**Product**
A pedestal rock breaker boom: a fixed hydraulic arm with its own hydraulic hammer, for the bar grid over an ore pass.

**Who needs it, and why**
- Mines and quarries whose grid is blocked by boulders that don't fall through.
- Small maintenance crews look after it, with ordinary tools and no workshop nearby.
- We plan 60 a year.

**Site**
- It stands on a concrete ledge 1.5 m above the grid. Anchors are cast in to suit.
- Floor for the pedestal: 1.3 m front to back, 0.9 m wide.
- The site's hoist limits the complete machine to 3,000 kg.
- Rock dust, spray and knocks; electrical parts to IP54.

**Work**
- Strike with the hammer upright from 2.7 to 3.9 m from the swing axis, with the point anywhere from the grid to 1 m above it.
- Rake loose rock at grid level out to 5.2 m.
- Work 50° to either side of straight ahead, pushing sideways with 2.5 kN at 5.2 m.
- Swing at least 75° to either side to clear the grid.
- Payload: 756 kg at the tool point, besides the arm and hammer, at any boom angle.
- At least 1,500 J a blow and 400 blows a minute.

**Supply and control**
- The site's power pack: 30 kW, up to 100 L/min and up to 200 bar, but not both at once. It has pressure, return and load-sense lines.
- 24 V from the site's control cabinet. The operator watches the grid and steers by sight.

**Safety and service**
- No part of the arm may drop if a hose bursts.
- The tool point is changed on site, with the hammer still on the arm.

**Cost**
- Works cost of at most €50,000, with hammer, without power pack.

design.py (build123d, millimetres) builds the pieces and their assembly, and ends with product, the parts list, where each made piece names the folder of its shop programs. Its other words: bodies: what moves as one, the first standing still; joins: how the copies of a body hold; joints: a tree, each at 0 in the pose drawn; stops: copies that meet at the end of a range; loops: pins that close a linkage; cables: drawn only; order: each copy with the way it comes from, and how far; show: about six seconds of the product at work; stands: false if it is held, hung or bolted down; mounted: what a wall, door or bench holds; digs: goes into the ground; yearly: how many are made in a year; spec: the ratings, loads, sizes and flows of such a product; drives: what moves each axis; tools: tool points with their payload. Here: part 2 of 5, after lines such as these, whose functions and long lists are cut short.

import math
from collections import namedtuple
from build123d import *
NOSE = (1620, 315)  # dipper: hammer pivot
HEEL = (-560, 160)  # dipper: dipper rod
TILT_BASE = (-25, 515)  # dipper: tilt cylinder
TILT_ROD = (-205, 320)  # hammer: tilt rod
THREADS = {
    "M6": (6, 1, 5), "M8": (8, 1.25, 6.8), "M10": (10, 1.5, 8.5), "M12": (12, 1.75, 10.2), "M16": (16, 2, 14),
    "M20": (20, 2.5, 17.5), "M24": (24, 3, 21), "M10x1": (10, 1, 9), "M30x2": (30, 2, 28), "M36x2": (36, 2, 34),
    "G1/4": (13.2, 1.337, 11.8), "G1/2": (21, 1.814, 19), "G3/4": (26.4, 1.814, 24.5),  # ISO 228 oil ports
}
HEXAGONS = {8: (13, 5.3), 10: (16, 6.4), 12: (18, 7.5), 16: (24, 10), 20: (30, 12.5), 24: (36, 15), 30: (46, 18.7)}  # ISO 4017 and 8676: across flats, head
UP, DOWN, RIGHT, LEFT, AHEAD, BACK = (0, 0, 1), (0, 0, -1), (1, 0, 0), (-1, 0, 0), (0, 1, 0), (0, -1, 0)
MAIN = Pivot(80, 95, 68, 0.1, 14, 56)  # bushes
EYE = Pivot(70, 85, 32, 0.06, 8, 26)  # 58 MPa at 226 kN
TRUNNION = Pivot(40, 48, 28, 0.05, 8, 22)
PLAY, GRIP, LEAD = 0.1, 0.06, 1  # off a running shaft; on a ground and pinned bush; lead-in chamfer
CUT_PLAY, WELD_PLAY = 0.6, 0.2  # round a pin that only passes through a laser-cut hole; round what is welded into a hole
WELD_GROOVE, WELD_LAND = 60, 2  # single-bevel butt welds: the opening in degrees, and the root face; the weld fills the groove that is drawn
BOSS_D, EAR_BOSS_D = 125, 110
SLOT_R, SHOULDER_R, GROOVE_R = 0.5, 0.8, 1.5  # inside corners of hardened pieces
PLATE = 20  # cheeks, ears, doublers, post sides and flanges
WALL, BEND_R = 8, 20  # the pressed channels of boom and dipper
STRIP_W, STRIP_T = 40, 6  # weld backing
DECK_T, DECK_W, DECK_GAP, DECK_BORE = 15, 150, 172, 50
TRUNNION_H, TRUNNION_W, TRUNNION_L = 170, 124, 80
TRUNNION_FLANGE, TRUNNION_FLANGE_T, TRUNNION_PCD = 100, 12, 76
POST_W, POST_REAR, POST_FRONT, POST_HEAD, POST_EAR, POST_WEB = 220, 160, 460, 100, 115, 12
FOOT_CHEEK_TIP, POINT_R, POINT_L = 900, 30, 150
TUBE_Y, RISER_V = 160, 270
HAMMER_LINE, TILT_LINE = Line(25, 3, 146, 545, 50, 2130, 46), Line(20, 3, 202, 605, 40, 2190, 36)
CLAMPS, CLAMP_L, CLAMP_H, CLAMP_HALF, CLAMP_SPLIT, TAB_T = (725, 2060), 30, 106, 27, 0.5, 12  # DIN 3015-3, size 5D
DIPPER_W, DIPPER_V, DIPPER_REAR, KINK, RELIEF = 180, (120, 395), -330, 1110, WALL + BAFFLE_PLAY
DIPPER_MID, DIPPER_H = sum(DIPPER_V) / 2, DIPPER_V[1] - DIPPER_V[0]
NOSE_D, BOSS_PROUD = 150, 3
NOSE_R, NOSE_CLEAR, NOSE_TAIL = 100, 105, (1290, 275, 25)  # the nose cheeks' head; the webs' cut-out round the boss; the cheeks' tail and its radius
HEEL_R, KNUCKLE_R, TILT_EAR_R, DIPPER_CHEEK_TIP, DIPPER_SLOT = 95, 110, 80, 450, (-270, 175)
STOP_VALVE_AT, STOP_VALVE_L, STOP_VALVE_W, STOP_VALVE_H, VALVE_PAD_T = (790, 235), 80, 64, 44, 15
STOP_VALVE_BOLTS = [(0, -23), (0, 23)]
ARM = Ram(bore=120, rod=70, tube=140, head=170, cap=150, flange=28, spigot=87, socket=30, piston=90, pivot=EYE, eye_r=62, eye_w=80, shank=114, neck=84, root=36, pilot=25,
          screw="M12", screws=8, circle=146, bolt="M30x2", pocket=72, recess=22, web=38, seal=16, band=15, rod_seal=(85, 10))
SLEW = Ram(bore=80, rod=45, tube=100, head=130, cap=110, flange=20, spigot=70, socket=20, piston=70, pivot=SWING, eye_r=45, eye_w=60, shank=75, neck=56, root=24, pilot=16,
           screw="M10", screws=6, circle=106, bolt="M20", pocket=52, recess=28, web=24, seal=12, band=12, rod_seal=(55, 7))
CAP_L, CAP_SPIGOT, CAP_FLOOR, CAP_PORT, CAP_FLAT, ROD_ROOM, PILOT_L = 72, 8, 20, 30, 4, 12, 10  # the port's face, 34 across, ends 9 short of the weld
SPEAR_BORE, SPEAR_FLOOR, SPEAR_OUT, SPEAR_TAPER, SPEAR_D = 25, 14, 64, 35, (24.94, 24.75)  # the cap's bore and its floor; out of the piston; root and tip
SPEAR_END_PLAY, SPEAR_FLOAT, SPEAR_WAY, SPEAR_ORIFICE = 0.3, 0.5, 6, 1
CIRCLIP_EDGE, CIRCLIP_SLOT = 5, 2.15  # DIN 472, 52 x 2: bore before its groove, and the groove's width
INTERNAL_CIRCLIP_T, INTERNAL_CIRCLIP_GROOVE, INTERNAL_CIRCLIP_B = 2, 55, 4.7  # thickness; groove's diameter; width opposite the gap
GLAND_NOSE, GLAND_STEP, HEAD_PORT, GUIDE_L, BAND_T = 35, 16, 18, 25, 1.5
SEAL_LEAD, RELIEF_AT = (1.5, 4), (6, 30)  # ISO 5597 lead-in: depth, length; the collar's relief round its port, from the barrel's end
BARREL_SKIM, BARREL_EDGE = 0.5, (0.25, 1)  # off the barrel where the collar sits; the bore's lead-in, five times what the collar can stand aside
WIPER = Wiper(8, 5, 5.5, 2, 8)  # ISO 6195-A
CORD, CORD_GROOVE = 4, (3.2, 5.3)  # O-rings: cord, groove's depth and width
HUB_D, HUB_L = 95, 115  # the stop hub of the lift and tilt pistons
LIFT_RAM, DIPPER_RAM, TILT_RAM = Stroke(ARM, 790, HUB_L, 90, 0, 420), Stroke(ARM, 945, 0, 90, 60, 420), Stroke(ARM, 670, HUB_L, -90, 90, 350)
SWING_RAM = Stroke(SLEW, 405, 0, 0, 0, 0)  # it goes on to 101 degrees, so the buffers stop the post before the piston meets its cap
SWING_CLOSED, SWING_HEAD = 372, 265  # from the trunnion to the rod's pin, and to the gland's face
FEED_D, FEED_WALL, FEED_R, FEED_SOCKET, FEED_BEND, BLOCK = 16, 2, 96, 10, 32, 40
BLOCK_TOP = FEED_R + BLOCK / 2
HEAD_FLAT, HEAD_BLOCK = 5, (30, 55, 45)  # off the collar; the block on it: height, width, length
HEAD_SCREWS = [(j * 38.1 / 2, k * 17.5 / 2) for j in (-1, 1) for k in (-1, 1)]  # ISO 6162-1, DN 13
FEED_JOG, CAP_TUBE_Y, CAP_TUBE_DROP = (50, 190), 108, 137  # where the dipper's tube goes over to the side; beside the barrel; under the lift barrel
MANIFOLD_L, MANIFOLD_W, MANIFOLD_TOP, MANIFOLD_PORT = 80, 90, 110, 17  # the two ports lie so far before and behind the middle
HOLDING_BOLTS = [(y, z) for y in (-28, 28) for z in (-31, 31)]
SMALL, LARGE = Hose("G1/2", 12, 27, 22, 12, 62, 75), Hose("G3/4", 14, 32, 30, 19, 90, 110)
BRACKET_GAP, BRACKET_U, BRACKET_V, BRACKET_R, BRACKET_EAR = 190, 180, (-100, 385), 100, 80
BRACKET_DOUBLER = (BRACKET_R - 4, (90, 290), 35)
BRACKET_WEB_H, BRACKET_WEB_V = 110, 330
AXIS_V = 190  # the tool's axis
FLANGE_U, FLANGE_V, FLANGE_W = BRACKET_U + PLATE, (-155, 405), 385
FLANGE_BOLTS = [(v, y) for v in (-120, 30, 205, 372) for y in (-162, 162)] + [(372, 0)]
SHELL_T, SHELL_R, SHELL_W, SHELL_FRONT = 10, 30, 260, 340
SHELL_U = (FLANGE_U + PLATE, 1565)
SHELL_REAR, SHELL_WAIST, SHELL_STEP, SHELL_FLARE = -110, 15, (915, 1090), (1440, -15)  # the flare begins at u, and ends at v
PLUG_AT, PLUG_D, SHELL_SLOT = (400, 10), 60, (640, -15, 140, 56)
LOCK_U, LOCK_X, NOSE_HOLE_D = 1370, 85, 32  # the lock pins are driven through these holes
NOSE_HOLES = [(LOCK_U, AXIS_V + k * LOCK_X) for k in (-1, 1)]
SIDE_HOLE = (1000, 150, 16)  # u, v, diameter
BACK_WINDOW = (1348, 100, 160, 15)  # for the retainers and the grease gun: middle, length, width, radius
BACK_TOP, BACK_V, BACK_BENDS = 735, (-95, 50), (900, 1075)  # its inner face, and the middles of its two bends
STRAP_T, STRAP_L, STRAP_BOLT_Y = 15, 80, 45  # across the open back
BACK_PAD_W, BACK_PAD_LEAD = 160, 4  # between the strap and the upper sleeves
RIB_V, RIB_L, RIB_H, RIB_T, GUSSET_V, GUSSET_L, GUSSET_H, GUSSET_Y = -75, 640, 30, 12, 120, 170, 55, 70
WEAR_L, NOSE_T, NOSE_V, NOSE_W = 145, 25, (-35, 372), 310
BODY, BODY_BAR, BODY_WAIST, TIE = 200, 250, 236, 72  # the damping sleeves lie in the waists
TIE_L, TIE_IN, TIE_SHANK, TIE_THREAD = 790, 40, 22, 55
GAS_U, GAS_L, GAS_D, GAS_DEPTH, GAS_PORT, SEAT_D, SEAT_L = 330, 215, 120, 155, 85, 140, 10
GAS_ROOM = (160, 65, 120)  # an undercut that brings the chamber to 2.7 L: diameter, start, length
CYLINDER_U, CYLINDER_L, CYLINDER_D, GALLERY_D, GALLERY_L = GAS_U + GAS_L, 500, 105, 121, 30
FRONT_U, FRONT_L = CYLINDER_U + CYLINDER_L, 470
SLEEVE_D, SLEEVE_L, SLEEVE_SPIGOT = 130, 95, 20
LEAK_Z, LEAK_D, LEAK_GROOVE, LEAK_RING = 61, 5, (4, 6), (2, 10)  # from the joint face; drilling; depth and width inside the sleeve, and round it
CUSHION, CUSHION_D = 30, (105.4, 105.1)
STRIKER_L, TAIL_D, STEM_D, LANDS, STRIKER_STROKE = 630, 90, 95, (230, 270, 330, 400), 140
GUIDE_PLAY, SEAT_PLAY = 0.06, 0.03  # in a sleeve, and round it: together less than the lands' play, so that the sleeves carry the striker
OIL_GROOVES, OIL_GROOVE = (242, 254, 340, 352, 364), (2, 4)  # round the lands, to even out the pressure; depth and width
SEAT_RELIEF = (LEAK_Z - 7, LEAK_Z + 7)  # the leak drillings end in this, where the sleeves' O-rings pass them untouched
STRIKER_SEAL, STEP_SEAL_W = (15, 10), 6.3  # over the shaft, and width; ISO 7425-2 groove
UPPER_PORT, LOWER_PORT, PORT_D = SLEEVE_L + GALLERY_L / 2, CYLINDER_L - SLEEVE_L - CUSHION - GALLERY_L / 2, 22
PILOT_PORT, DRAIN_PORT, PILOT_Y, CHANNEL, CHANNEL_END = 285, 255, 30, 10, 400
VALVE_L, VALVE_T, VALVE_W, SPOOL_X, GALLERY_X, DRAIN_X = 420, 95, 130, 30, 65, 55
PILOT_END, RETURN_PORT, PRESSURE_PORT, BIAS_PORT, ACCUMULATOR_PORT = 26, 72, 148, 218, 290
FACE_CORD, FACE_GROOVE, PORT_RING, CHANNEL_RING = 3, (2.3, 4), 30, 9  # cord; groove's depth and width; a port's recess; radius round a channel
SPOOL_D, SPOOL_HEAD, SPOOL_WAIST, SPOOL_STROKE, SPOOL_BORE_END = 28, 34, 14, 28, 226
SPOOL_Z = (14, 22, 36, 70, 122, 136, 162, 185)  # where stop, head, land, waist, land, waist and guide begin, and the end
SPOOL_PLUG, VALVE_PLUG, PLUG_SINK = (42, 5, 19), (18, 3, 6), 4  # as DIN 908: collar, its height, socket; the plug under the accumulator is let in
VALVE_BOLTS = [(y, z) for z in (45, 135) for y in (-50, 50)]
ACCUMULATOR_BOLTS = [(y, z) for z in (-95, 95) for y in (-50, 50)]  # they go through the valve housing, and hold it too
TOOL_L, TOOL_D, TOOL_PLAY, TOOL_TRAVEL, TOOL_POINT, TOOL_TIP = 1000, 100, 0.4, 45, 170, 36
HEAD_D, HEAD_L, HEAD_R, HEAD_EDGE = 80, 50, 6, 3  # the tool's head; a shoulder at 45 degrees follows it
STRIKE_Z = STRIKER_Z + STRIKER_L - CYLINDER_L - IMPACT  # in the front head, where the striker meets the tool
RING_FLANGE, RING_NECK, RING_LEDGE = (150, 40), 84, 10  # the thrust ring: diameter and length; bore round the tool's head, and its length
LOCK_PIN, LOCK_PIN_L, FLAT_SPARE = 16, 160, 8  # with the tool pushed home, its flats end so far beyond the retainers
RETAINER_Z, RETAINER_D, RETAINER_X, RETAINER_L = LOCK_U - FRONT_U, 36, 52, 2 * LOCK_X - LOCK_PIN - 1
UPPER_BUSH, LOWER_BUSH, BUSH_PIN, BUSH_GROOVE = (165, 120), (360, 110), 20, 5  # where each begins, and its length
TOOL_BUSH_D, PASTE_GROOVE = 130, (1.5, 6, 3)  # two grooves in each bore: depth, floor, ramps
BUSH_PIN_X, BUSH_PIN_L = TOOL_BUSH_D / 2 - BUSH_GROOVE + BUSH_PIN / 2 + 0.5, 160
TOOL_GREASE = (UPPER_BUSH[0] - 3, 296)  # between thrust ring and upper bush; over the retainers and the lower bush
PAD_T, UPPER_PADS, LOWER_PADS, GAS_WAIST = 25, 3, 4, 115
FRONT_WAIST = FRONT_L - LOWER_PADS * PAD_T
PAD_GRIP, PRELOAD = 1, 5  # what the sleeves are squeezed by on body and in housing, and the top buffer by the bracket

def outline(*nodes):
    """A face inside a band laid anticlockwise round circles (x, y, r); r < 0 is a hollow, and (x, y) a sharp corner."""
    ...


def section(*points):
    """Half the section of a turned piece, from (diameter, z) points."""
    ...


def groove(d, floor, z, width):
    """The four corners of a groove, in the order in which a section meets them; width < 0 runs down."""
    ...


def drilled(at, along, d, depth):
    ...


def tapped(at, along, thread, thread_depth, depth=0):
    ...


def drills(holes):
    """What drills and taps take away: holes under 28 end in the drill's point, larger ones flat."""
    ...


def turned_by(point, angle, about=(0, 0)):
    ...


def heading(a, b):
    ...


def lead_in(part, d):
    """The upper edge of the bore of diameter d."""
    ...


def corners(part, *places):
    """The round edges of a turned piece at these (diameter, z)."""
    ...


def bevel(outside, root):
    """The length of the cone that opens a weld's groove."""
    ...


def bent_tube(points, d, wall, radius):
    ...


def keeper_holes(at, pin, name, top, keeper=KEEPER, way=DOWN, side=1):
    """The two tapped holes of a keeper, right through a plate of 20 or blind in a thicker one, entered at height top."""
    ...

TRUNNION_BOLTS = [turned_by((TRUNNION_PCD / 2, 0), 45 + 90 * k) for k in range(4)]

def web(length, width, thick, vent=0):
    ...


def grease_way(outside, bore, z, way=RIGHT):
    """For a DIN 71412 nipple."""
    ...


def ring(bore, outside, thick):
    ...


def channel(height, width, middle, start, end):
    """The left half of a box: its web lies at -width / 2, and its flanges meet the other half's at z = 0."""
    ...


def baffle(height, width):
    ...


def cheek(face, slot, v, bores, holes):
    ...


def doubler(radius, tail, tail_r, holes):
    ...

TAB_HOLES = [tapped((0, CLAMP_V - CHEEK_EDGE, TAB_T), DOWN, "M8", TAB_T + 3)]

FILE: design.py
def make_clamp_tab():
    with BuildPart() as tab:
        extrude(outline((-20, 0), (20, 0), (10, CLAMP_H - 8, 10), (-10, CLAMP_H - 8, 10)), TAB_T, dir=UP)
        add(drills(TAB_HOLES), mode=Mode.SUBTRACT)
    return tab.part


def oil_path(line):
    return [(line.end, line.v, 0), (line.riser, line.v, 0), (line.riser, RISER_V + line.v - HAMMER_LINE.v, 0)]


def oil_tube(line):
    return bent_tube(oil_path(line), line.d, line.wall, line.radius)


def make_hammer_tube():
    return oil_tube(HAMMER_LINE)


def make_tilt_tube():
    return oil_tube(TILT_LINE)


# ================================================================ dipper
NOSE_INSIDE = DIPPER_V[1] - WALL - NOSE[1]  # from the pivot to the inner face of the top flange, and of the belly
BELLY_START = (KINK + WALL, DIPPER_V[0] + WALL)
BELLY_ANGLE = heading(BELLY_START, NOSE) - math.degrees(math.asin(NOSE_INSIDE / math.dist(BELLY_START, NOSE)))
BELLY_RUN = math.sqrt(math.dist(BELLY_START, NOSE) ** 2 - NOSE_INSIDE ** 2)  # to the point under the pivot
NOSE_SET_BACK = math.sqrt((NOSE_D / 2) ** 2 - NOSE_INSIDE ** 2)
BELLY_L, BELLY_STEP = BELLY_RUN - NOSE_SET_BACK, BELLY_RUN - math.sqrt(NOSE_CLEAR ** 2 - NOSE_INSIDE ** 2)
WEB_V = (DIPPER_V[0] + BEND_R + WALL, DIPPER_V[1] - BEND_R - WALL)  # the flat of the web, between the bends
TOP_BEND_END = NOSE[0] - math.sqrt(NOSE_CLEAR ** 2 - (WEB_V[1] - NOSE[1]) ** 2)
TOP_FLANGE_END = NOSE[0] - NOSE_SET_BACK
NOSE_GAP = DIPPER_W - 2 * WALL - 2 * PLATE  # between the nose cheeks


def on_belly(along, out=0):
    return turned_by((along, -out), BELLY_ANGLE, BELLY_START)


def dipper_web():
    """The web's outline: it tapers from the kink, and stops short of the nose boss, to leave room for both welds on the cheek."""
    relief = KINK + RELIEF
    below = (relief, BELLY_START[1] + (relief - BELLY_START[0]) * math.tan(math.radians(BELLY_ANGLE)))
    with BuildSketch() as face:
        Polygon((DIPPER_REAR, WEB_V[0]), (KINK, WEB_V[0]), (KINK, WEB_V[0] + RELIEF), (relief, WEB_V[0] + RELIEF), below,
                on_belly(BELLY_STEP), NOSE, (TOP_BEND_END, WEB_V[1]), (DIPPER_REAR, WEB_V[1]), align=None)
        with Locations(NOSE):
            Circle(NOSE_CLEAR, mode=Mode.SUBTRACT)
    return face.sketch


def make_left_dipper_channel():
    with BuildPart() as half:
        add(channel(DIPPER_H, DIPPER_W, DIPPER_MID, DIPPER_REAR, TOP_BEND_END))
        with Locations((KINK, WEB_V[1], 0)):
            Box(NOSE[0], DIPPER_H, DIPPER_W, align=(Align.MIN, Align.MAX, Align.CENTER), mode=Mode.SUBTRACT)
        extrude(dipper_web().moved(Pos(0, 0, -DIPPER_W / 2)), WALL, dir=UP)
        with Locations((TOP_BEND_END, DIPPER_V[1], 0)):
            Box(TOP_FLANGE_END - TOP_BEND_END, WALL, NOSE_GAP / 2, align=(Align.MIN, Align.MAX, Align.MAX))
    return half.part


def make_right_dipper_channel():
    with BuildPart() as half:
        add(make_left_dipper_channel())
        mirror(about=Plane.XY, mode=Mode.REPLACE)
    return half.part


def make_dipper_belly():
    """Its tongue goes between the nose cheeks to the boss."""
    with BuildPart() as belly:
        add(web(BELLY_STEP, DIPPER_W, WALL))
        add(web(BELLY_L, NOSE_GAP, WALL))
    return belly.part


def make_nose_cheek():
    """Goes right round the boss, and is lapped on the inside of the web; its shoulders close the top bend and the belly's step."""
    with BuildPart() as plate:
        extrude(outline(NOSE_TAIL, on_belly(BELLY_STEP), on_belly(BELLY_STEP, WALL), (*NOSE, NOSE_R), (TOP_BEND_END, DIPPER_V[1]), (TOP_BEND_END, WEB_V[1])), PLATE, dir=UP)
        with Locations(NOSE):
            Hole((NOSE_D + WELD_PLAY) / 2)
    return plate.part


def make_dipper_baffle():
    return baffle(DIPPER_H, DIPPER_W)


def make_kink_plate():
    """Bottom flanges, webs and belly are welded to it; its ears fill the webs' bend reliefs, and close the box's corners."""
    # Their ends are bevelled with a hand grinder, for welds right through the wall; the bevels are not drawn
    with BuildPart() as plate:
        add(make_dipper_baffle())
        with Locations((-DIPPER_H / 2, 0)):
            Box(BEND_R + 2 * WALL, DIPPER_W, WALL, align=(Align.MIN, Align.CENTER, Align.MIN))
    return plate.part


def make_dipper_top_strip():
    return web(TOP_BEND_END - 20 - DIPPER_REAR, STRIP_W, STRIP_T)


def make_dipper_bottom_strip():
    return web(KINK - DIPPER_REAR, STRIP_W, STRIP_T)


def make_dipper_cheek(holes=()):
    shoulder, high = DIPPER_CHEEK_TIP - POINT_L, DIPPER_V[1] - 5
    face = outline((*HEEL, HEEL_R), (-260, -55, -140), (0, 0, KNUCKLE_R), (DIPPER_CHEEK_TIP, DIPPER_MID, POINT_R), (shoulder, high - 40, 40),
                   (TILT_BASE[0] + TILT_EAR_R + 70, high + 50, -50), (*TILT_BASE, TILT_EAR_R), (-400, 290, 80))
    bores = [((0, 0), BOSS_D + WELD_PLAY), (HEEL, EYE.pin + CUT_PLAY), (TILT_BASE, EYE.pin + CUT_PLAY)]
    return cheek(face, DIPPER_SLOT, DIPPER_MID, bores, holes)


DIPPER_CHEEK_HOLES = keeper_holes(HEEL, EYE.pin, "heel", 0, way=UP) + keeper_holes(TILT_BASE, EYE.pin, "tilt base", 0, way=UP)


def make_left_dipper_cheek():
    return make_dipper_cheek(DIPPER_CHEEK_HOLES)


VALVE_PAD_HOLES = [tapped((x, y, VALVE_PAD_T), DOWN, "M8", VALVE_PAD_T + 3) for x, y in STOP_VALVE_BOLTS]


def make_valve_pad():
    with BuildPart() as pad:
        with BuildSketch():
            RectangleRounded(STOP_VALVE_L - 20, STOP_VALVE_W + 10, 8)
        extrude(amount=VALVE_PAD_T)
        add(drills(VALVE_PAD_HOLES), mode=Mode.SUBTRACT)
    return pad.part


# ================================================================ cylinders: z runs along the rod, and ports face +x
def eye_holes(ram):
    return grease_way(2 * ram.eye_r, ram.pivot.seat, ram.eye_w / 2)


def eye_blank(ram, shank):
    """The flame-cut plate, with a parallel neck from shank to its end."""
    end = ram.shank + PILOT_L + 2
    return outline((0, 0, ram.eye_r), (shank, -ram.neck / 2), (end, -ram.neck / 2), (end, ram.neck / 2), (shank, ram.neck / 2))


def eye(ram, shank):
    with BuildPart() as plate:
        extrude(outline((0, 0, ram.eye_r), (shank, -ram.neck / 2), (shank, ram.neck / 2)), ram.eye_w, dir=UP)
        Hole(ram.pivot.seat / 2)
        chamfer(lead_in(plate.part, ram.pivot.seat), LEAD)
        add(drills(eye_holes(ram)), mode=Mode.SUBTRACT)
    return plate.part


def eye_shoulder(ram):
    return ram.shank - bevel(ram.rod, ram.root)


def eye_spigot(ram):
    """The bevel for the butt weld to the rod, 3,000 mm2 on the large ones, and the pilot that centres it."""
    pilot, end = ram.pilot - WELD_PLAY, ram.shank + PILOT_L
    with BuildPart() as spigot:
        revolve(section((0, eye_shoulder(ram)), (ram.rod, eye_shoulder(ram)), (ram.root, ram.shank), (pilot, ram.shank), (pilot, end - LEAD), (pilot - 2 * LEAD, end), (0, end)), Axis.Z)
    return spigot.part


def rod_eye(ram):
    with BuildPart() as end:
        add(eye(ram, eye_shoulder(ram)))
        with Locations(Plane(origin=(0, 0, ram.eye_w / 2), z_dir=RIGHT)):
            add(eye_spigot(ram))
    return end.part


def cap_room(ram):
    """Its diameter and its floor; a swing cap's is the cushion's bore."""
    return (SPEAR_BORE, SPEAR_FLOOR) if ram is SLEW else (ram.bore - 30, CAP_FLOOR)


def cap_holes(ram, piped=False):
    """A port for a hose, or the socket of a welded tube."""
    at = (ram.cap / 2 - CAP_FLAT, 0, CAP_PORT)
    depth = round(at[0] - cap_room(ram)[0] / 2 + 6)
    return [drilled(at, LEFT, FEED_D + 0.5, FEED_SOCKET), drilled(at, LEFT, SMALL.bore, depth)] if piped else [tapped(at, LEFT, SMALL.thread, 15, depth)]


def cap(ram, piped=False):
    """Bevelled for a butt weld right through the barrel's wall, which the spigot backs."""
    spigot, top, (room, floor), root = ram.bore - 2 * PLAY, CAP_L + CAP_SPIGOT, cap_room(ram), ram.bore + 2 * WELD_LAND
    with BuildPart() as end:
        revolve(section((0, 0), (ram.cap - 28, 0), (ram.cap, 14), (ram.cap, CAP_L - bevel(ram.cap, root)), (root, CAP_L), (spigot, CAP_L), (spigot, top - LEAD),
                        (spigot - 2 * LEAD, top), (room + 2 * LEAD, top), (room, top - LEAD), (room, floor), (0, floor)), Axis.Z)
        with Locations((ram.cap / 2 - CAP_FLAT, 0, 0)):
            Box(10, ram.cap, top, align=(Align.MIN, Align.CENTER, Align.MIN), mode=Mode.SUBTRACT)
        add(drills(cap_holes(ram, piped)), mode=Mode.SUBTRACT)
    return end.part


def barrel_length(size):
    return CAP_SPIGOT + size.ram.piston + size.hub + size.stroke


def closed_length(size):
    """From pin to pin, or from trunnion to pin."""
    ram = size.ram
    return SWING_CLOSED if ram is SLEW else 2 * ram.shank + CAP_L + barrel_length(size) + ram.spigot + ram.flange + ROD_ROOM


def barrel_start(size):
    ram = size.ram
    return SWING_HEAD - ram.flange - ram.spigot - barrel_length(size) if ram is SLEW else ram.shank + CAP_L


def rod_length(size):
    return closed_length(size) - size.ram.shank - barrel_start(size) - CAP_SPIGOT - size.ram.recess - size.ram.web


def seat_length(ram):
    return ram.socket + 2


def barrel(size):
    """The collar's seat is ground true to the bore."""
    ram, top, (deep, long) = size.ram, barrel_length(size), BARREL_EDGE
    seat, start = ram.tube - BARREL_SKIM, top - seat_length(ram)
    with BuildPart() as tube:
        revolve(section((ram.bore, 0), (ram.tube, 0), (ram.tube, start), (seat, start), (seat, top), (ram.bore + 2 * deep, top), (ram.bore, top - long)), Axis.Z)
    return tube.part


def gland_screws(ram):
    return [turned_by((ram.circle / 2, 0), (k + 0.5) * 360 / ram.screws) for k in range(ram.screws)]


def collar_face(ram):
    """From the axis to the flat of the port."""
    return ram.head / 2 - (CAP_FLAT if ram is SLEW else HEAD_FLAT)


def collar_holes(ram):
    top, x, z = ram.socket + ram.spigot, collar_face(ram), ram.socket + HEAD_PORT
    flanged = [drilled((x, 0, z), LEFT, SMALL.bore, 23), *[tapped((x, y, z + along), LEFT, "M8", 12, 15) for y, along in HEAD_SCREWS]]
    port = flanged if ram is ARM else [tapped((x, 0, z), LEFT, SMALL.thread, 15, 26)]
    return [*port, *[tapped((*at, top), DOWN, ram.screw, 2 * THREADS[ram.screw][0] + 2) for at in gland_screws(ram)]]


def collar_relief(ram):
    """The piston's seal passes the port untouched, and is led back to the bore's size before the barrel."""
    (deep, long), (low, high) = SEAL_LEAD, [ram.socket + z for z in RELIEF_AT]
    return [(ram.bore, high + long), (ram.bore + 2 * deep, high), (ram.bore + 2 * deep, low), (ram.bore, low - long)]


def collar(ram):
    top, socket, (deep, long) = ram.socket + ram.spigot, ram.tube - BARREL_SKIM + PLAY, SEAL_LEAD
    wide = ram.bore + 2 * deep
    with BuildPart() as head:
        revolve(section((socket + 2 * LEAD, 0), (ram.head - 8, 0), (ram.head, 14), (ram.head, top - LEAD), (ram.head - 2 * LEAD, top), (wide, top), (ram.bore, top - long),
                        *collar_relief(ram), (ram.bore, ram.socket), (socket, ram.socket), (socket, LEAD)), Axis.Z)
        with Locations((collar_face(ram), 0, 0)):
            Box(10, ram.head, top, align=(Align.MIN, Align.CENTER, Align.MIN), mode=Mode.SUBTRACT)
        add(drills(collar_holes(ram)), mode=Mode.SUBTRACT)
    return head.part


def gland_seats(ram):
    """Where the guide band, the rod seal, the wiper and the O-ring begin."""
    return 8, ram.spigot - 14, ram.spigot + ram.flange - WIPER.wall - WIPER.width, ram.spigot - 22


def gland_holes(ram):
    return [drilled((x, y, ram.spigot + ram.flange), DOWN, THREADS[ram.screw][0] * 1.25 - 1.5, ram.flange + 2) for x, y in gland_screws(ram)]


def gland(ram):
    top, nose, spigot, bore = ram.spigot + ram.flange, ram.bore - GLAND_STEP, ram.bore - PLAY, ram.rod + 0.5
    (guide, seal, _, cord), mouth = gland_seats(ram), ram.rod + WIPER.mouth
    with BuildPart() as head:
        revolve(section((bore + 2 * LEAD, 0), (nose - 2 * LEAD, 0), (nose, LEAD), (nose, GLAND_NOSE), (spigot - 2, GLAND_NOSE), (spigot, GLAND_NOSE + 3),
                        *groove(spigot, ram.bore - 2 * CORD_GROOVE[0], cord, CORD_GROOVE[1]), (spigot, ram.spigot), (ram.head - 2 * LEAD, ram.spigot),
                        (ram.head, ram.spigot + LEAD), (ram.head, top - 2), (ram.head - 4, top), (mouth + LEAD, top), (mouth, top - LEAD / 2),
                        (mouth, top - WIPER.wall), *groove(bore, ram.rod + WIPER.groove, top - WIPER.wall, -WIPER.width)[1:],
                        *groove(bore, ram.rod_seal[0], seal + ram.rod_seal[1] + 1, -ram.rod_seal[1] - 1),
                        *groove(bore, ram.rod + 2 * BAND_T, guide + GUIDE_L, -GUIDE_L), (bore, LEAD)), Axis.Z)
        add(drills(gland_holes(ram)), mode=Mode.SUBTRACT)
    return head.part


def piston_seats(ram):
    """Where the two wear bands and the seal begin."""
    return 9, ram.piston - 9 - ram.band, (ram.piston - ram.seal) / 2


def socket_seat(size):
    """Where the O-ring begins that keeps the oil from passing the piston along its bolt."""
    return size.ram.piston + size.hub - 12


def piston(size):
    ram, hub, (deep, wide) = size.ram, size.hub, CORD_GROOVE
    d, top, floor, hole = ram.bore - 1, ram.piston + hub, ram.recess + ram.web, THREADS[ram.bolt][0] + 1
    first, second, seal = piston_seats(ram)
    stop = [(HUB_D, ram.piston), (HUB_D, top - LEAD), (HUB_D - 2 * LEAD, top)] if hub else []
    clip = groove(ram.pocket, INTERNAL_CIRCLIP_GROOVE, CIRCLIP_EDGE + CIRCLIP_SLOT, -CIRCLIP_SLOT) if ram is SLEW else []
    with BuildPart() as body:
        revolve(section((ram.pocket, 0), (d - 2 * LEAD, 0), (d, LEAD), *groove(d, ram.bore - 2 * BAND_T, first, ram.band), *groove(d, ram.bore - ram.seal, seal, ram.seal),
                        *groove(d, ram.bore - 2 * BAND_T, second, ram.band), (d, ram.piston - LEAD), (d - 2 * LEAD, ram.piston), *stop, (ram.rod + 2 * LEAD, top),
                        (ram.rod, top - LEAD), *groove(ram.rod, ram.rod + 2 * deep, socket_seat(size) + wide, -wide), (ram.rod, floor), (hole, floor),
                        (hole, ram.recess), (ram.pocket, ram.recess), *clip), Axis.Z)
    return body.part


SPEAR_SEAT = CIRCLIP_EDGE + INTERNAL_CIRCLIP_T  # in the piston
SPEAR_L, SPEAR_FLANGE = SPEAR_SEAT + SPEAR_OUT, SLEW.recess - HEXAGONS[20][1] - SPEAR_SEAT - SPEAR_END_PLAY
SPEAR_HOLES = [drilled((0, 0, SPEAR_L), DOWN, SPEAR_WAY, SPEAR_OUT + 2), drilled((SPEAR_D[0] / 2, 0, SPEAR_SEAT + 2), LEFT, 3, 6),
               drilled((SPEAR_D[0] / 2 - 6, 0, SPEAR_SEAT + 2), LEFT, SPEAR_ORIFICE, 5)]


def make_cushion_spear():
    """Its flange floats between a circlip and the piston bolt's head, so that it finds the bore by itself."""
    flange, (root, tip) = SLEW.pocket - 2 * SPEAR_FLOAT, SPEAR_D
    with BuildPart() as spear:
        revolve(section((0, -SPEAR_FLANGE), (flange - 2 * LEAD, -SPEAR_FLANGE), (flange, LEAD - SPEAR_FLANGE), (flange, 0), (root, 0), (root, SPEAR_L - SPEAR_TAPER),
                        (tip, SPEAR_L - 3), (tip - 3, SPEAR_L), (0, SPEAR_L)), Axis.Z)
        fillet(corners(spear.part, (root, 0)), SHOULDER_R)
        add(drills(SPEAR_HOLES), mode=Mode.SUBTRACT)
    return spear.part


def rod_holes(size):
    ram = size.ram
    return [tapped((0, 0, 0), UP, ram.bolt, 2 * THREADS[ram.bolt][0]), drilled((0, 0, rod_length(size)), DOWN, ram.pilot, PILOT_L + 1)]


def rod(size):
    d, length, (deep, long) = size.ram.rod - PLAY, rod_length(size), SEAL_LEAD
    with BuildPart() as bar:
        revolve(section((0, 0), (d - 2 * deep, 0), (d, long), (d, length), (0, length)), Axis.Z)
        add(drills(rod_holes(size)), mode=Mode.SUBTRACT)
    return bar.part


def port_block(seat, holes, top=BLOCK_TOP, width=BLOCK, length=BLOCK):
    """Stands on a round of diameter seat, and takes the feed tube."""
    with BuildPart() as block:
        with BuildSketch():
            Rectangle(top, width, align=(Align.MIN, Align.CENTER))
            Circle(seat / 2, mode=Mode.SUBTRACT)
        extrude(amount=length)
        add(drills(holes), mode=Mode.SUBTRACT)
    return block.part


HEAD_X = FEED_R - collar_face(ARM)  # the tube's axis, over the block's face
HEAD_RECESS = drilled((0, 0, 0), RIGHT, PORT_RING, FACE_GROOVE[0])
HEAD_BLOCK_HOLES = [*[drilled((HEAD_X, 0, -HEAD_BLOCK[2] / 2), UP, d, depth) for d, depth in ((FEED_D + 0.5, FEED_SOCKET), (SMALL.bore, HEAD_BLOCK[2] / 2 + 3))],
                    drilled((0, 0, 0), RIGHT, SMALL.bore, HEAD_X + 1), *[drilled((0, y, z), RIGHT, 9, HEAD_BLOCK[0] + 1) for y, z in HEAD_SCREWS]]
TUBE_BLOCK_HOLES = [drilled((FEED_R, 0, BLOCK), DOWN, FEED_D + 0.5, FEED_SOCKET), tapped((FEED_R, 0, 0), UP, SMALL.thread, 15), drilled((FEED_R, 0, 0), UP, SMALL.bore, BLOCK)]


CAP_SIDE, HEAD_SIDE = (MANIFOLD_L / 2 + k * MANIFOLD_PORT for k in (-1, 1))
MANIFOLD_HOLES = [*[drilled((FEED_R, 0, MANIFOLD_L), DOWN, d, depth) for d, depth in ((FEED_D + 0.5, FEED_SOCKET), (SMALL.bore, MANIFOLD_L - HEAD_SIDE + 4))],
                  *[drilled((FEED_R, MANIFOLD_W / 2, CAP_SIDE), BACK, d, depth) for d, depth in ((FEED_D + 0.5, FEED_SOCKET), (SMALL.bore, MANIFOLD_W / 2 + 4))],
                  *[drilled((MANIFOLD_TOP, 0, z), LEFT, 10, MANIFOLD_TOP - FEED_R) for z in (CAP_SIDE, HEAD_SIDE)],
                  *[tapped((MANIFOLD_TOP, y, MANIFOLD_L / 2 + z), LEFT, "M8", 18) for y, z in HOLDING_BOLTS]]


def feed_span(size):
    block = BLOCK if size is TILT_RAM else MANIFOLD_L
    return size.block + block - FEED_SOCKET, barrel_start(size) + barrel_length(size) + HEAD_PORT - HEAD_BLOCK[2] / 2 + FEED_SOCKET


def feed_tube(size):
    start, end = feed_span(size)
    return ring(FEED_D - 2 * FEED_WALL, FEED_D, end - start)


def cap_path(size, drop=0):
    """From the cap's socket to the manifold's, beside the barrel or by a loop under it."""
    rear, front = ARM.shank + CAP_PORT, size.block + CAP_SIDE
    loop = [(-drop, CAP_TUBE_Y, rear), (-drop, CAP_TUBE_Y, front)] if drop else []
    return [(0, ARM.cap / 2 - CAP_FLAT - FEED_SOCKET, rear), (0, CAP_TUBE_Y, rear), *loop, (FEED_R, CAP_TUBE_Y, front), (FEED_R, MANIFOLD_W / 2 - FEED_SOCKET, front)]


def jog_path(size):
    """From the manifold over to the side, and on to the head block."""
    (start, end), side = feed_span(size), turned_by((FEED_R, 0), size.tube_roll)
    return [(FEED_R, 0, start), (FEED_R, 0, start + FEED_JOG[0]), (*side, start + FEED_JOG[1]), (*side, end)]


LIFT_CAP_PATH, DIPPER_CAP_PATH, DIPPER_FEED_PATH = cap_path(LIFT_RAM, CAP_TUBE_DROP), cap_path(DIPPER_RAM), jog_path(DIPPER_RAM)


def make_eye():
    return eye(ARM, ARM.shank)


def make_rod_eye():
    return rod_eye(ARM)


def make_cap():
    return cap(ARM)


def make_piped_cap():
    return cap(ARM, piped=True)


def make_manifold():
    """Carries the holding valve: between it and either end of the cylinder there is only steel, and no hose."""
    return port_block(ARM.tube, MANIFOLD_HOLES, MANIFOLD_TOP, MANIFOLD_W, MANIFOLD_L)


def make_lift_cap_tube():
    return bent_tube(LIFT_CAP_PATH, FEED_D, FEED_WALL, FEED_BEND)


def make_dipper_cap_tube():
    return bent_tube(DIPPER_CAP_PATH, FEED_D, FEED_WALL, FEED_BEND)


def make_collar():
    return collar(ARM)


def make_gland():
    return gland(ARM)


def make_piston():
    return piston(DIPPER_RAM)


def make_stop_piston():
    return piston(LIFT_RAM)


def make_head_block():
    """Welded to its tube at the bench, where the torch goes all round, and screwed to the collar over an O-ring."""
    with BuildPart() as block:
        Box(*HEAD_BLOCK, align=(Align.MIN, Align.CENTER, Align.CENTER))
        add(drills([HEAD_RECESS, *HEAD_BLOCK_HOLES]), mode=Mode.SUBTRACT)
    return block.part


def make_tube_block():
    return port_block(ARM.tube, TUBE_BLOCK_HOLES)


def make_lift_barrel():
    return barrel(LIFT_RAM)


def make_dipper_barrel():
    return barrel(DIPPER_RAM)


def make_tilt_barrel():
    return barrel(TILT_RAM)


def make_lift_rod():
    return rod(LIFT_RAM)


def make_dipper_rod():
    return rod(DIPPER_RAM)


def make_tilt_rod():
    return rod(TILT_RAM)


def make_lift_feed_tube():
    return feed_tube(LIFT_RAM)


def make_dipper_feed_tube():
    return bent_tube(DIPPER_FEED_PATH, FEED_D, FEED_WALL, FEED_BEND)


def make_tilt_feed_tube():
    return feed_tube(TILT_RAM)


def make_swing_eye():
    return rod_eye(SLEW)


def make_swing_cap():
    return cap(SLEW)


def make_swing_collar():
    return collar(SLEW)


def make_swing_gland():
    return gland(SLEW)


def make_swing_piston():
    return piston(SWING_RAM)


def make_swing_barrel():
    return barrel(SWING_RAM)


def make_swing_rod():
    return rod(SWING_RAM)


TRUNNION_BORE, TRUNNION_SOCKET = SLEW.tube + WELD_PLAY, TRUNNION.bush + 2


def make_trunnion_block():
    with BuildPart() as block:
        extrude(outline((TRUNNION_H / 2, -35), (TRUNNION_H / 2, 35), (0, 0, TRUNNION_W / 2 + 8), (-TRUNNION_H / 2, 35), (-TRUNNION_H / 2, -35),
                        (0, 0, TRUNNION_W / 2 + 8)), TRUNNION_L, dir=UP)
        Hole(TRUNNION_BORE / 2)
        for k in (-1, 1):
            with Locations(Plane(origin=(k * TRUNNION_H / 2, 0, TRUNNION_L / 2), z_dir=(k, 0, 0))):
                CounterSinkHole(TRUNNION.seat / 2, TRUNNION.seat / 2 + LEAD, TRUNNION_SOCKET, 90)
    return block.part


TRUNNION_PIN_HOLES = [*[drilled((x, y, TRUNNION_FLANGE_T), DOWN, 11, TRUNNION_FLANGE_T + 2) for x, y in TRUNNION_BOLTS],
                      *[tapped((k * TRUNNION_PCD / 2, 0, TRUNNION_FLANGE_T), DOWN, "M10", TRUNNION_FLANGE_T + 3) for k in (-1, 1)],  # jacking holes
                      tapped((0, 0, TRUNNION_FLANGE_T), DOWN, "M10x1", 8, TRUNNION_FLANGE_T + DECK_T + TRUNNION.bush + 3)]  # grease way


def make_trunnion_pin():
    journal, spigot, end, top = TRUNNION.pin - PLAY, DECK_BORE - PLAY / 2, -DECK_T - TRUNNION.bush - 1, TRUNNION_FLANGE_T
    with BuildPart() as stub:
        revolve(section((0, end), (journal - 2 * LEAD, end), (journal, end + LEAD), (journal, -DECK_T), (spigot - 2 * LEAD, -DECK_T), (spigot, LEAD - DECK_T), (spigot, 0),
                        (TRUNNION_FLANGE - 2 * LEAD, 0), (TRUNNION_FLANGE, LEAD), (TRUNNION_FLANGE, top - LEAD), (TRUNNION_FLANGE - 2 * LEAD, top), (0, top)), Axis.Z)
        fillet(corners(stub.part, (journal, -DECK_T), (spigot, 0)), SHOULDER_R)
        add(drills(TRUNNION_PIN_HOLES), mode=Mode.SUBTRACT)
    return stub.part


# ================================================================ bracket and housing; plates across the hammer have +x to its back
def make_bracket_ear(holes=()):
    with BuildPart() as ear:
        extrude(outline((0, 0, BRACKET_R), (BRACKET_U, BRACKET_V[0] + 15), (BRACKET_U, BRACKET_V[1]), (*TILT_ROD, BRACKET_EAR), (-165, 105, -70)), PLATE, dir=UP)
        Hole((MAIN.pin + CUT_PLAY) / 2)
        with Locations(TILT_ROD):
            Hole((EYE.pin + CUT_PLAY) / 2)
        if holes:
            add(drills(holes), mode=Mode.SUBTRACT)
    return ear.part


BRACKET_EAR_HOLES = keeper_holes(TILT_ROD, EYE.pin, "tilt rod", 0, way=UP)
BRACKET_DOUBLER_HOLES = keeper_holes((0, 0), MAIN.pin, "nose", PLATE)


def make_left_bracket_ear():
    return make_bracket_ear(BRACKET_EAR_HOLES)


def make_bracket_doubler():
    return doubler(*BRACKET_DOUBLER, ())


def make_left_bracket_doubler():
    return doubler(*BRACKET_DOUBLER, BRACKET_DOUBLER_HOLES)


def make_bracket_web():
    return web(BRACKET_WEB_H, BRACKET_GAP, POST_WEB)


def across(span, width, radius):
    """A rounded plate that reaches from v = span[0] to span[1]."""
    with BuildSketch() as face:
        with Locations((AXIS_V - sum(span) / 2, 0)):
            RectangleRounded(span[1] - span[0], width, radius)
    return face.sketch


def make_bracket_plate():
    with BuildPart() as plate:
        extrude(across(FLANGE_V, FLANGE_W, 30), PLATE)
        with Locations(*[(AXIS_V - v, y) for v, y in FLANGE_BOLTS]):
            Hole(11)
    return plate.part

def make_housing_flange():
    with BuildPart() as flange:
        add(make_bracket_plate())
        extrude(across((BACK_V[0], SHELL_FRONT - SHELL_T), SHELL_W - 2 * SHELL_T, SHELL_R), PLATE, mode=Mode.SUBTRACT)
    return flange.part


SHELL_BEND_V = SHELL_FRONT - SHELL_R - SHELL_T
SHELL_HOLES = [drilled((u, v, -SHELL_W / 2), UP, NOSE_HOLE_D, SHELL_T + 2) for u, v in NOSE_HOLES]


def shell_side(front=SHELL_BEND_V):
    with BuildSketch() as face:
        add(outline((SHELL_U[0], SHELL_REAR), (SHELL_STEP[0], SHELL_REAR + 80, 80), (SHELL_STEP[1], SHELL_WAIST - 60, -60), (SHELL_FLARE[0], SHELL_WAIST - 60, -60),
                    (SHELL_U[1], SHELL_FLARE[1]), (SHELL_U[1], front), (SHELL_U[0], front)))
        with Locations(SIDE_HOLE[:2]):
            Circle(SIDE_HOLE[2] / 2, mode=Mode.SUBTRACT)
        with Locations(PLUG_AT):
            Circle(PLUG_D / 2, mode=Mode.SUBTRACT)
        with Locations(SHELL_SLOT[:2]):
            SlotOverall(*SHELL_SLOT[2:], mode=Mode.SUBTRACT)
    return face.sketch


def make_left_shell():
    with BuildPart() as half:
        with BuildSketch(Plane.YZ.offset(SHELL_U[0])):
            RectangleRounded(2 * SHELL_FRONT, SHELL_W, SHELL_R + SHELL_T)
            RectangleRounded(2 * (SHELL_FRONT - SHELL_T), SHELL_W - 2 * SHELL_T, SHELL_R, mode=Mode.SUBTRACT)
            with Locations((SHELL_BEND_V, 0)):
                Rectangle(SHELL_W, SHELL_W, align=(Align.MIN, Align.MAX), mode=Mode.INTERSECT)
        extrude(amount=SHELL_U[1] - SHELL_U[0])
        extrude(shell_side().moved(Pos(0, 0, -SHELL_W / 2)), SHELL_T, dir=UP)
        add(drills(SHELL_HOLES), mode=Mode.SUBTRACT)
    return half.part


def make_right_shell():
    with BuildPart() as half:
        add(make_left_shell())
        mirror(about=Plane.XY, mode=Mode.REPLACE)
    return half.part


BACK_UPPER, BACK_LOWER = (BACK_BENDS[0], BACK_V[0] + SHELL_R), (BACK_BENDS[1], BACK_V[1] - SHELL_T - SHELL_R)


def make_housing_back():
    outer = SHELL_R + SHELL_T
    with BuildPart() as back:
        extrude(outline((BACK_TOP, BACK_V[0] - SHELL_T), (*BACK_UPPER, outer), (*BACK_LOWER, -SHELL_R), (SHELL_U[1], BACK_V[1] - SHELL_T), (SHELL_U[1], BACK_V[1]),
                        (*BACK_LOWER, outer), (*BACK_UPPER, -SHELL_R), (BACK_TOP, BACK_V[0])), SHELL_W / 2 - SHELL_T, both=True)
        with BuildSketch(Plane.XZ.offset(-BACK_V[1])):
            with Locations((BACK_WINDOW[0], 0)):
                RectangleRounded(*BACK_WINDOW[1:])
            with Locations((FRONT_U + TOOL_GREASE[0], 0)):  # for the grease gun
                Circle(NOSE_HOLE_D / 2)
        extrude(amount=SHELL_T, mode=Mode.SUBTRACT)
    return back.part


def make_housing_rib():
    with BuildPart() as rib:
        extrude(outline((0, 0), (RIB_L, 0), (RIB_L, 8), (RIB_L - 90, RIB_H), (GUSSET_L, RIB_H), (15, GUSSET_H), (0, GUSSET_H)), RIB_T, dir=UP)
    return rib.part


def make_gusset():
    with BuildPart() as gusset:
        extrude(outline((0, 0), (GUSSET_L, 0), (GUSSET_L, 8), (15, GUSSET_H), (0, GUSSET_H)), RIB_T, dir=UP)
    return gusset.part


def make_side_wear_plate():
    half = (SHELL_BEND_V - SHELL_WAIST) / 2 - 5
    with BuildPart() as plate:
        extrude(outline((WEAR_L, -half), (WEAR_L, half), (15, half - 15, 15), (15, 65, 15), (-5, 0, -45), (15, -65, 15), (15, 15 - half, 15)), SHELL_T, dir=UP)
    return plate.part


def make_front_wear_plate():
    return web(WEAR_L, SHELL_W - 2 * (SHELL_R + SHELL_T), SHELL_T)


def make_nose_plate():
    with BuildPart() as plate:
        extrude(across(NOSE_V, NOSE_W, 35), NOSE_T)
        Hole(GAS_D / 2)
    return plate.part


STRAP_HOLES = [drilled((k * STRAP_BOLT_Y, 0, 0), UP, 17.5, STRAP_T) for k in (-1, 1)]
BACK_PAD_H = BACK_V[1] - BACK_V[0]
BACK_PAD_HOLES = [tapped((k * STRAP_BOLT_Y, 0, 0), UP, "M16", 40) for k in (-1, 1)]


def make_back_strap():
    with BuildPart() as strap:
        with BuildSketch():
            Rectangle(SHELL_W - 2 * SHELL_T, STRAP_L)
            with Locations(*[hole.at for hole in STRAP_HOLES]):
                Circle(STRAP_HOLES[0].d / 2, mode=Mode.SUBTRACT)
        extrude(amount=STRAP_T)
    return strap.part


def make_back_pad():
    """Driven in once valve and accumulator have passed; through it the strap holds the top of the body when the point rakes."""
    with BuildPart() as pad:
        Box(BACK_PAD_W, STRAP_L, BACK_PAD_H, align=(Align.CENTER, Align.CENTER, Align.MIN))
        chamfer(pad.edges().group_by(Axis.Z)[-1].filter_by(Axis.X), BACK_PAD_LEAD)
        add(drills(BACK_PAD_HOLES), mode=Mode.SUBTRACT)
    return pad.part


def body_section(d=BODY_BAR, less=0):
    with BuildSketch() as face:
        Circle((d - less) / 2)
        Rectangle(BODY - less, BODY - less, mode=Mode.INTERSECT)
    return face.sketch


def make_damping_sleeve():
    """Polyurethane, 95 Shore A. The shells are welded round a gauge where the sleeves bear; 20 kN at the point put 2.4 MPa on the lower four."""
    with BuildPart() as pad:
        extrude(across((BACK_V[1] - PAD_GRIP / 2, SHELL_FRONT - SHELL_T + PAD_GRIP / 2), SHELL_W - 2 * SHELL_T + PAD_GRIP, SHELL_R + PAD_GRIP / 2), PAD_T)
        extrude(body_section(BODY_WAIST, PAD_GRIP), PAD_T, mode=Mode.SUBTRACT)
    return pad.part


def make_bottom_buffer():
    with BuildPart() as pad:
        extrude(across((BACK_V[1], SHELL_FRONT - SHELL_T), SHELL_W - 2 * SHELL_T, SHELL_R), PAD_T)
        Hole(GAS_D / 2)
    return pad.part


TIES = [(x, y) for x in (-TIE, TIE) for y in (-TIE, TIE)]


def block(length, room, holes):
    with BuildPart() as body:
        extrude(body_section(), length)
        for profile in room:
            revolve(section(*profile), Axis.Z, mode=Mode.SUBTRACT)
        if holes:
            add(drills(holes), mode=Mode.SUBTRACT)
    return body.part


GAS_HEAD_HOLES = [*[drilled((x, y, 0), UP, 25, GAS_L + 2) for x, y in TIES], tapped((BODY / 2, 0, GAS_PORT), LEFT, "G1/4", 14, 25)]


def make_gas_head(holes=GAS_HEAD_HOLES):
    chamber = [(0, GAS_L - GAS_DEPTH), (GAS_D, GAS_L - GAS_DEPTH), *groove(GAS_D, *GAS_ROOM), (GAS_D, GAS_L - 4), (GAS_D + 3, GAS_L), (0, GAS_L)]
    seat, waist = [(0, 0), (SEAT_D, 0), (SEAT_D, SEAT_L), (0, SEAT_L)], groove(BODY_BAR + 2, BODY_WAIST, GAS_WAIST, UPPER_PADS * PAD_T)
    return block(GAS_L, [chamber, seat, waist], holes)


FACE_PORTS = [(0, UPPER_PORT, PORT_D), (0, LOWER_PORT, PORT_D), (PILOT_Y, PILOT_PORT, CHANNEL), (-PILOT_Y, DRAIN_PORT, CHANNEL)]
LEAK_RUN = BODY / 2 - math.sqrt((SLEEVE_D / 2) ** 2 - PILOT_Y ** 2)  # from the drain channel to a sleeve's seat; the lower drilling slants at 45 degrees
LEAK_HOLES = [drilled((BODY / 2, -PILOT_Y, LEAK_Z), LEFT, LEAK_D, 50),
              drilled((BODY / 2 + 3, -PILOT_Y, CYLINDER_L - LEAK_Z - LEAK_RUN - 3), (-math.sqrt(0.5), 0, math.sqrt(0.5)), LEAK_D, 69)]
THROUGH_BOLTS = VALVE_BOLTS + [(y, ACCUMULATOR_PORT + z) for y, z in ACCUMULATOR_BOLTS]
CYLINDER_HOLES = [*[drilled((x, y, z), way, 25, CYLINDER_L / 2 + 5) for x, y in TIES for z, way in ((0, UP), (CYLINDER_L, DOWN))],
                  *[drilled((BODY / 2, y, z), LEFT, d, 70) for y, z, d in FACE_PORTS], *LEAK_HOLES,
                  *[tapped((BODY / 2, y, z), LEFT, "M12", 18) for y, z in THROUGH_BOLTS]]


def seat_relief():
    (deep, long), (low, high) = SEAL_LEAD, SEAT_RELIEF
    return [(SLEEVE_D, low - long), (SLEEVE_D + 2 * deep, low), (SLEEVE_D + 2 * deep, high), (SLEEVE_D, high + long)]


def make_hammer_cylinder():
    """The striker's bore is induction-hardened."""
    mouth = [(0, 0), (SLEEVE_D + 3, 0), (SLEEVE_D, 4), *seat_relief(), (SLEEVE_D, SLEEVE_L)]
    upper, lower = (groove(CYLINDER_D, GALLERY_D, z - GALLERY_L / 2, GALLERY_L) for z in (UPPER_PORT, LOWER_PORT))
    cushion = [(CUSHION_D[0], CYLINDER_L - SLEEVE_L - CUSHION), (CUSHION_D[1], CYLINDER_L - SLEEVE_L)]
    return block(CYLINDER_L, [[*mouth, *upper[1:], *lower[:-1], *cushion, *[(d, CYLINDER_L - z) for d, z in reversed(mouth)]]], CYLINDER_HOLES)


BUSH_PIN_Z = [start + length / 2 for start, length in (UPPER_BUSH, LOWER_BUSH)]
FRONT_HEAD_HOLES = [*[tapped((x, y, 0), UP, "M24", TIE_IN + 6) for x, y in TIES],
                    *[drilled((BODY / 2, k * RETAINER_X, RETAINER_Z), LEFT, RETAINER_D, BODY + 2) for k in (-1, 1)],
                    *[drilled((BUSH_PIN_X, BODY / 2, z), BACK, BUSH_PIN, BODY + 2) for z in BUSH_PIN_Z],
                    *[drilled((k * LOCK_X, BODY / 2, RETAINER_Z), BACK, LOCK_PIN, BODY + 2) for k in (-1, 1)],
                    *[hole for z in TOOL_GREASE for hole in grease_way(BODY, TOOL_BUSH_D, z, LEFT)]]


def make_front_head(holes=FRONT_HEAD_HOLES):
    seat, deep, d = RING_FLANGE[0] + 0.5, RING_FLANGE[1], TOOL_BUSH_D
    bore = [(0, 0), (seat + 2 * LEAD, 0), (seat, LEAD), (seat, deep), (d + 3, deep), (d, deep + 4), (d, FRONT_L - 4), (d + 3, FRONT_L), (0, FRONT_L)]
    return block(FRONT_L, [bore, groove(BODY_BAR + 2, BODY_WAIST, FRONT_WAIST, FRONT_L - FRONT_WAIST)], holes)


RING_SEAT = STRIKE_Z + HEAD_L + (RING_NECK - HEAD_D) / 2  # where its cone begins
RING_L = RING_SEAT + (TOOL_D + 4 - RING_NECK) / 2


def make_thrust_ring():
    """Takes feed and recoil from the tool's shoulder, and passes them by its flange to the cylinder's face."""
    (flange, thick), d, socket, ledge = RING_FLANGE, TOOL_BUSH_D - PLAY / 2, SLEEVE_SPIGOT + 1, RING_SEAT - RING_LEDGE
    with BuildPart() as seat:
        revolve(section((GAS_D + 2 * LEAD, 0), (flange - 2 * LEAD, 0), (flange, LEAD), (flange, thick - LEAD), (flange - 2 * LEAD, thick), (d, thick), (d, RING_L - LEAD),
                        (d - 2 * LEAD, RING_L), (TOOL_D + 4, RING_L), (RING_NECK, RING_SEAT), (RING_NECK, ledge), (TOOL_D, ledge), (TOOL_D, socket), (GAS_D, socket), (GAS_D, 3)), Axis.Z)
        fillet(corners(seat.part, (d, thick), (TOOL_D, ledge), (GAS_D, socket)), SHOULDER_R)
    return seat.part


def make_tie_rod():
    """The threads are rolled up from the plain shank."""
    major, far = THREADS["M24"][0], TIE_L - TIE_THREAD
    with BuildPart() as bar:
        revolve(section((0, 0), (major, 0), (major, TIE_THREAD), (TIE_SHANK, TIE_THREAD), (TIE_SHANK, far), (major, far), (major, TIE_L), (0, TIE_L)), Axis.Z)
    return bar.part


SLEEVE_SEALS, STEP_SEAL_Z, SLEEVE_CORDS = (12, 28), 45, (-SLEEVE_SPIGOT + 6, 44, 76)  # from the joint face
SLEEVE_HOLES = [drilled((0, k * SLEEVE_D / 2, LEAK_Z), (0, -k, 0), LEAK_D, 22) for k in (-1, 1)]


def seal_sleeve(bore):
    """Guides one end of the striker; z = 0 is the joint face, and the spigot centres the next block.
    What leaks along the guide is drained to the return line, so step seal and cups see only its 15 bar or less."""
    d, spigot, (deep, wide), (over, width) = SLEEVE_D - SEAT_PLAY, GAS_D - PLAY, CORD_GROOVE, STRIKER_SEAL
    outside = [*groove(d, SLEEVE_D - 2 * deep, SLEEVE_CORDS[1], wide), *groove(d, SLEEVE_D - 2 * LEAK_RING[0], LEAK_Z - LEAK_RING[1] / 2, LEAK_RING[1]),
               *groove(d, SLEEVE_D - 2 * deep, SLEEVE_CORDS[2], wide)]
    inside = [*[p for z in SLEEVE_SEALS for p in groove(bore, bore + over, z, width + 1)], *groove(bore, bore + over, STEP_SEAL_Z, STEP_SEAL_W),
              *groove(bore, bore + 2 * LEAK_GROOVE[0], LEAK_Z - LEAK_GROOVE[1] / 2, LEAK_GROOVE[1])]
    with BuildPart() as guide:
        revolve(section((bore + 2 * LEAD, -SLEEVE_SPIGOT), (spigot - 2 * LEAD, -SLEEVE_SPIGOT), (spigot, LEAD - SLEEVE_SPIGOT),
                        *groove(spigot, GAS_D - 2 * deep, SLEEVE_CORDS[0], wide), (spigot, 0), (d, 0), *outside, (d, SLEEVE_L - LEAD), (d - 2 * LEAD, SLEEVE_L),
                        (bore + 2 * LEAD, SLEEVE_L), (bore, SLEEVE_L - LEAD), *reversed(inside), (bore, LEAD - SLEEVE_SPIGOT)), Axis.Z)
        add(drills(SLEEVE_HOLES), mode=Mode.SUBTRACT)
    return guide.part


def make_upper_sleeve():
    return seal_sleeve(TAIL_D)


def make_lower_sleeve():
    return seal_sleeve(STEM_D)


def make_striker():
    tail, stem, land, (deep, wide) = TAIL_D - GUIDE_PLAY, STEM_D - GUIDE_PLAY, CYLINDER_D - PLAY, OIL_GROOVE
    grooves = [groove(land, TAIL_D, LANDS[1], LANDS[2] - LANDS[1]), *[groove(land, CYLINDER_D - 2 * deep, z, wide) for z in OIL_GROOVES]]
    with BuildPart() as ram:
        revolve(section((0, 0), (tail - 4, 0), (tail, 5), (tail, LANDS[0]), (land - 2 * LEAD, LANDS[0]), (land, LANDS[0] + LEAD),
                        *[p for four in sorted(grooves) for p in four], (land, LANDS[3] - LEAD / 2), (land - LEAD, LANDS[3]),
                        (stem, LANDS[3]), (stem, STRIKER_L - 5), (stem - 4, STRIKER_L), (0, STRIKER_L)), Axis.Z)
        fillet(corners(ram.part, (tail, LANDS[0]), (stem, LANDS[3])), SHOULDER_R)
        fillet(corners(ram.part, *[p for four in grooves for p in four[1:3]]), GROOVE_R)
    return ram.part


CHANNEL_L, CHANNEL_Z = CHANNEL_END - PILOT_END, (CHANNEL_END + PILOT_END) / 2
CROSSINGS = [(SPOOL_X, 1, PILOT_END), (DRAIN_X, -1, RETURN_PORT)]  # from each channel inward: to the spool's head, and to the return port
VALVE_HOLES = [
    tapped((SPOOL_X, 0, 0), UP, "M36x2", SPOOL_Z[0] + 4, SPOOL_Z[1]),
    tapped((GALLERY_X, 0, VALVE_L), DOWN, LARGE.thread, 18, VALVE_L - PRESSURE_PORT + 4),
    *[tapped((VALVE_T, 0, z), LEFT, LARGE.thread, 18, VALVE_T - SPOOL_X - 2) for z in (RETURN_PORT, PRESSURE_PORT)],
    drilled((VALVE_T, 0, ACCUMULATOR_PORT), LEFT, PORT_D, VALVE_T - GALLERY_X),
    tapped((VALVE_T - PLUG_SINK, 0, BIAS_PORT), LEFT, "G1/4", 14, VALVE_T - PLUG_SINK - SPOOL_X),
    *[drilled((0, k * PILOT_Y, z), RIGHT, CHANNEL, x + 1) for x, k, z in CROSSINGS],
    *[tapped((x, k * VALVE_W / 2, z), (0, -k, 0), "G1/4", 14, VALVE_W / 2 - 6) for x, k, z in CROSSINGS],
    drilled((0, 0, UPPER_PORT), RIGHT, PORT_D, SPOOL_X - 2), drilled((0, 0, LOWER_PORT), RIGHT, PORT_D, GALLERY_X),
    *[drilled((VALVE_T, y, z), LEFT, 13.5, VALVE_T + 2) for y, z in THROUGH_BOLTS]]
PLUG_RECESS = drilled((VALVE_T, 0, BIAS_PORT), LEFT, PORT_RING, PLUG_SINK)
RECESSES = [drilled((0, 0, z), RIGHT, PORT_RING, FACE_GROOVE[0]) for z in (UPPER_PORT, LOWER_PORT)]
SPOOL_BORES = [drilled((SPOOL_X, 0, 0), UP, d, end)  # the drill, and the two diameters that are honed together
               for d, end in ((SPOOL_D - 0.5, SPOOL_BORE_END + 3), (SPOOL_D, SPOOL_BORE_END), (SPOOL_HEAD, SPOOL_Z[2] + SPOOL_STROKE))]
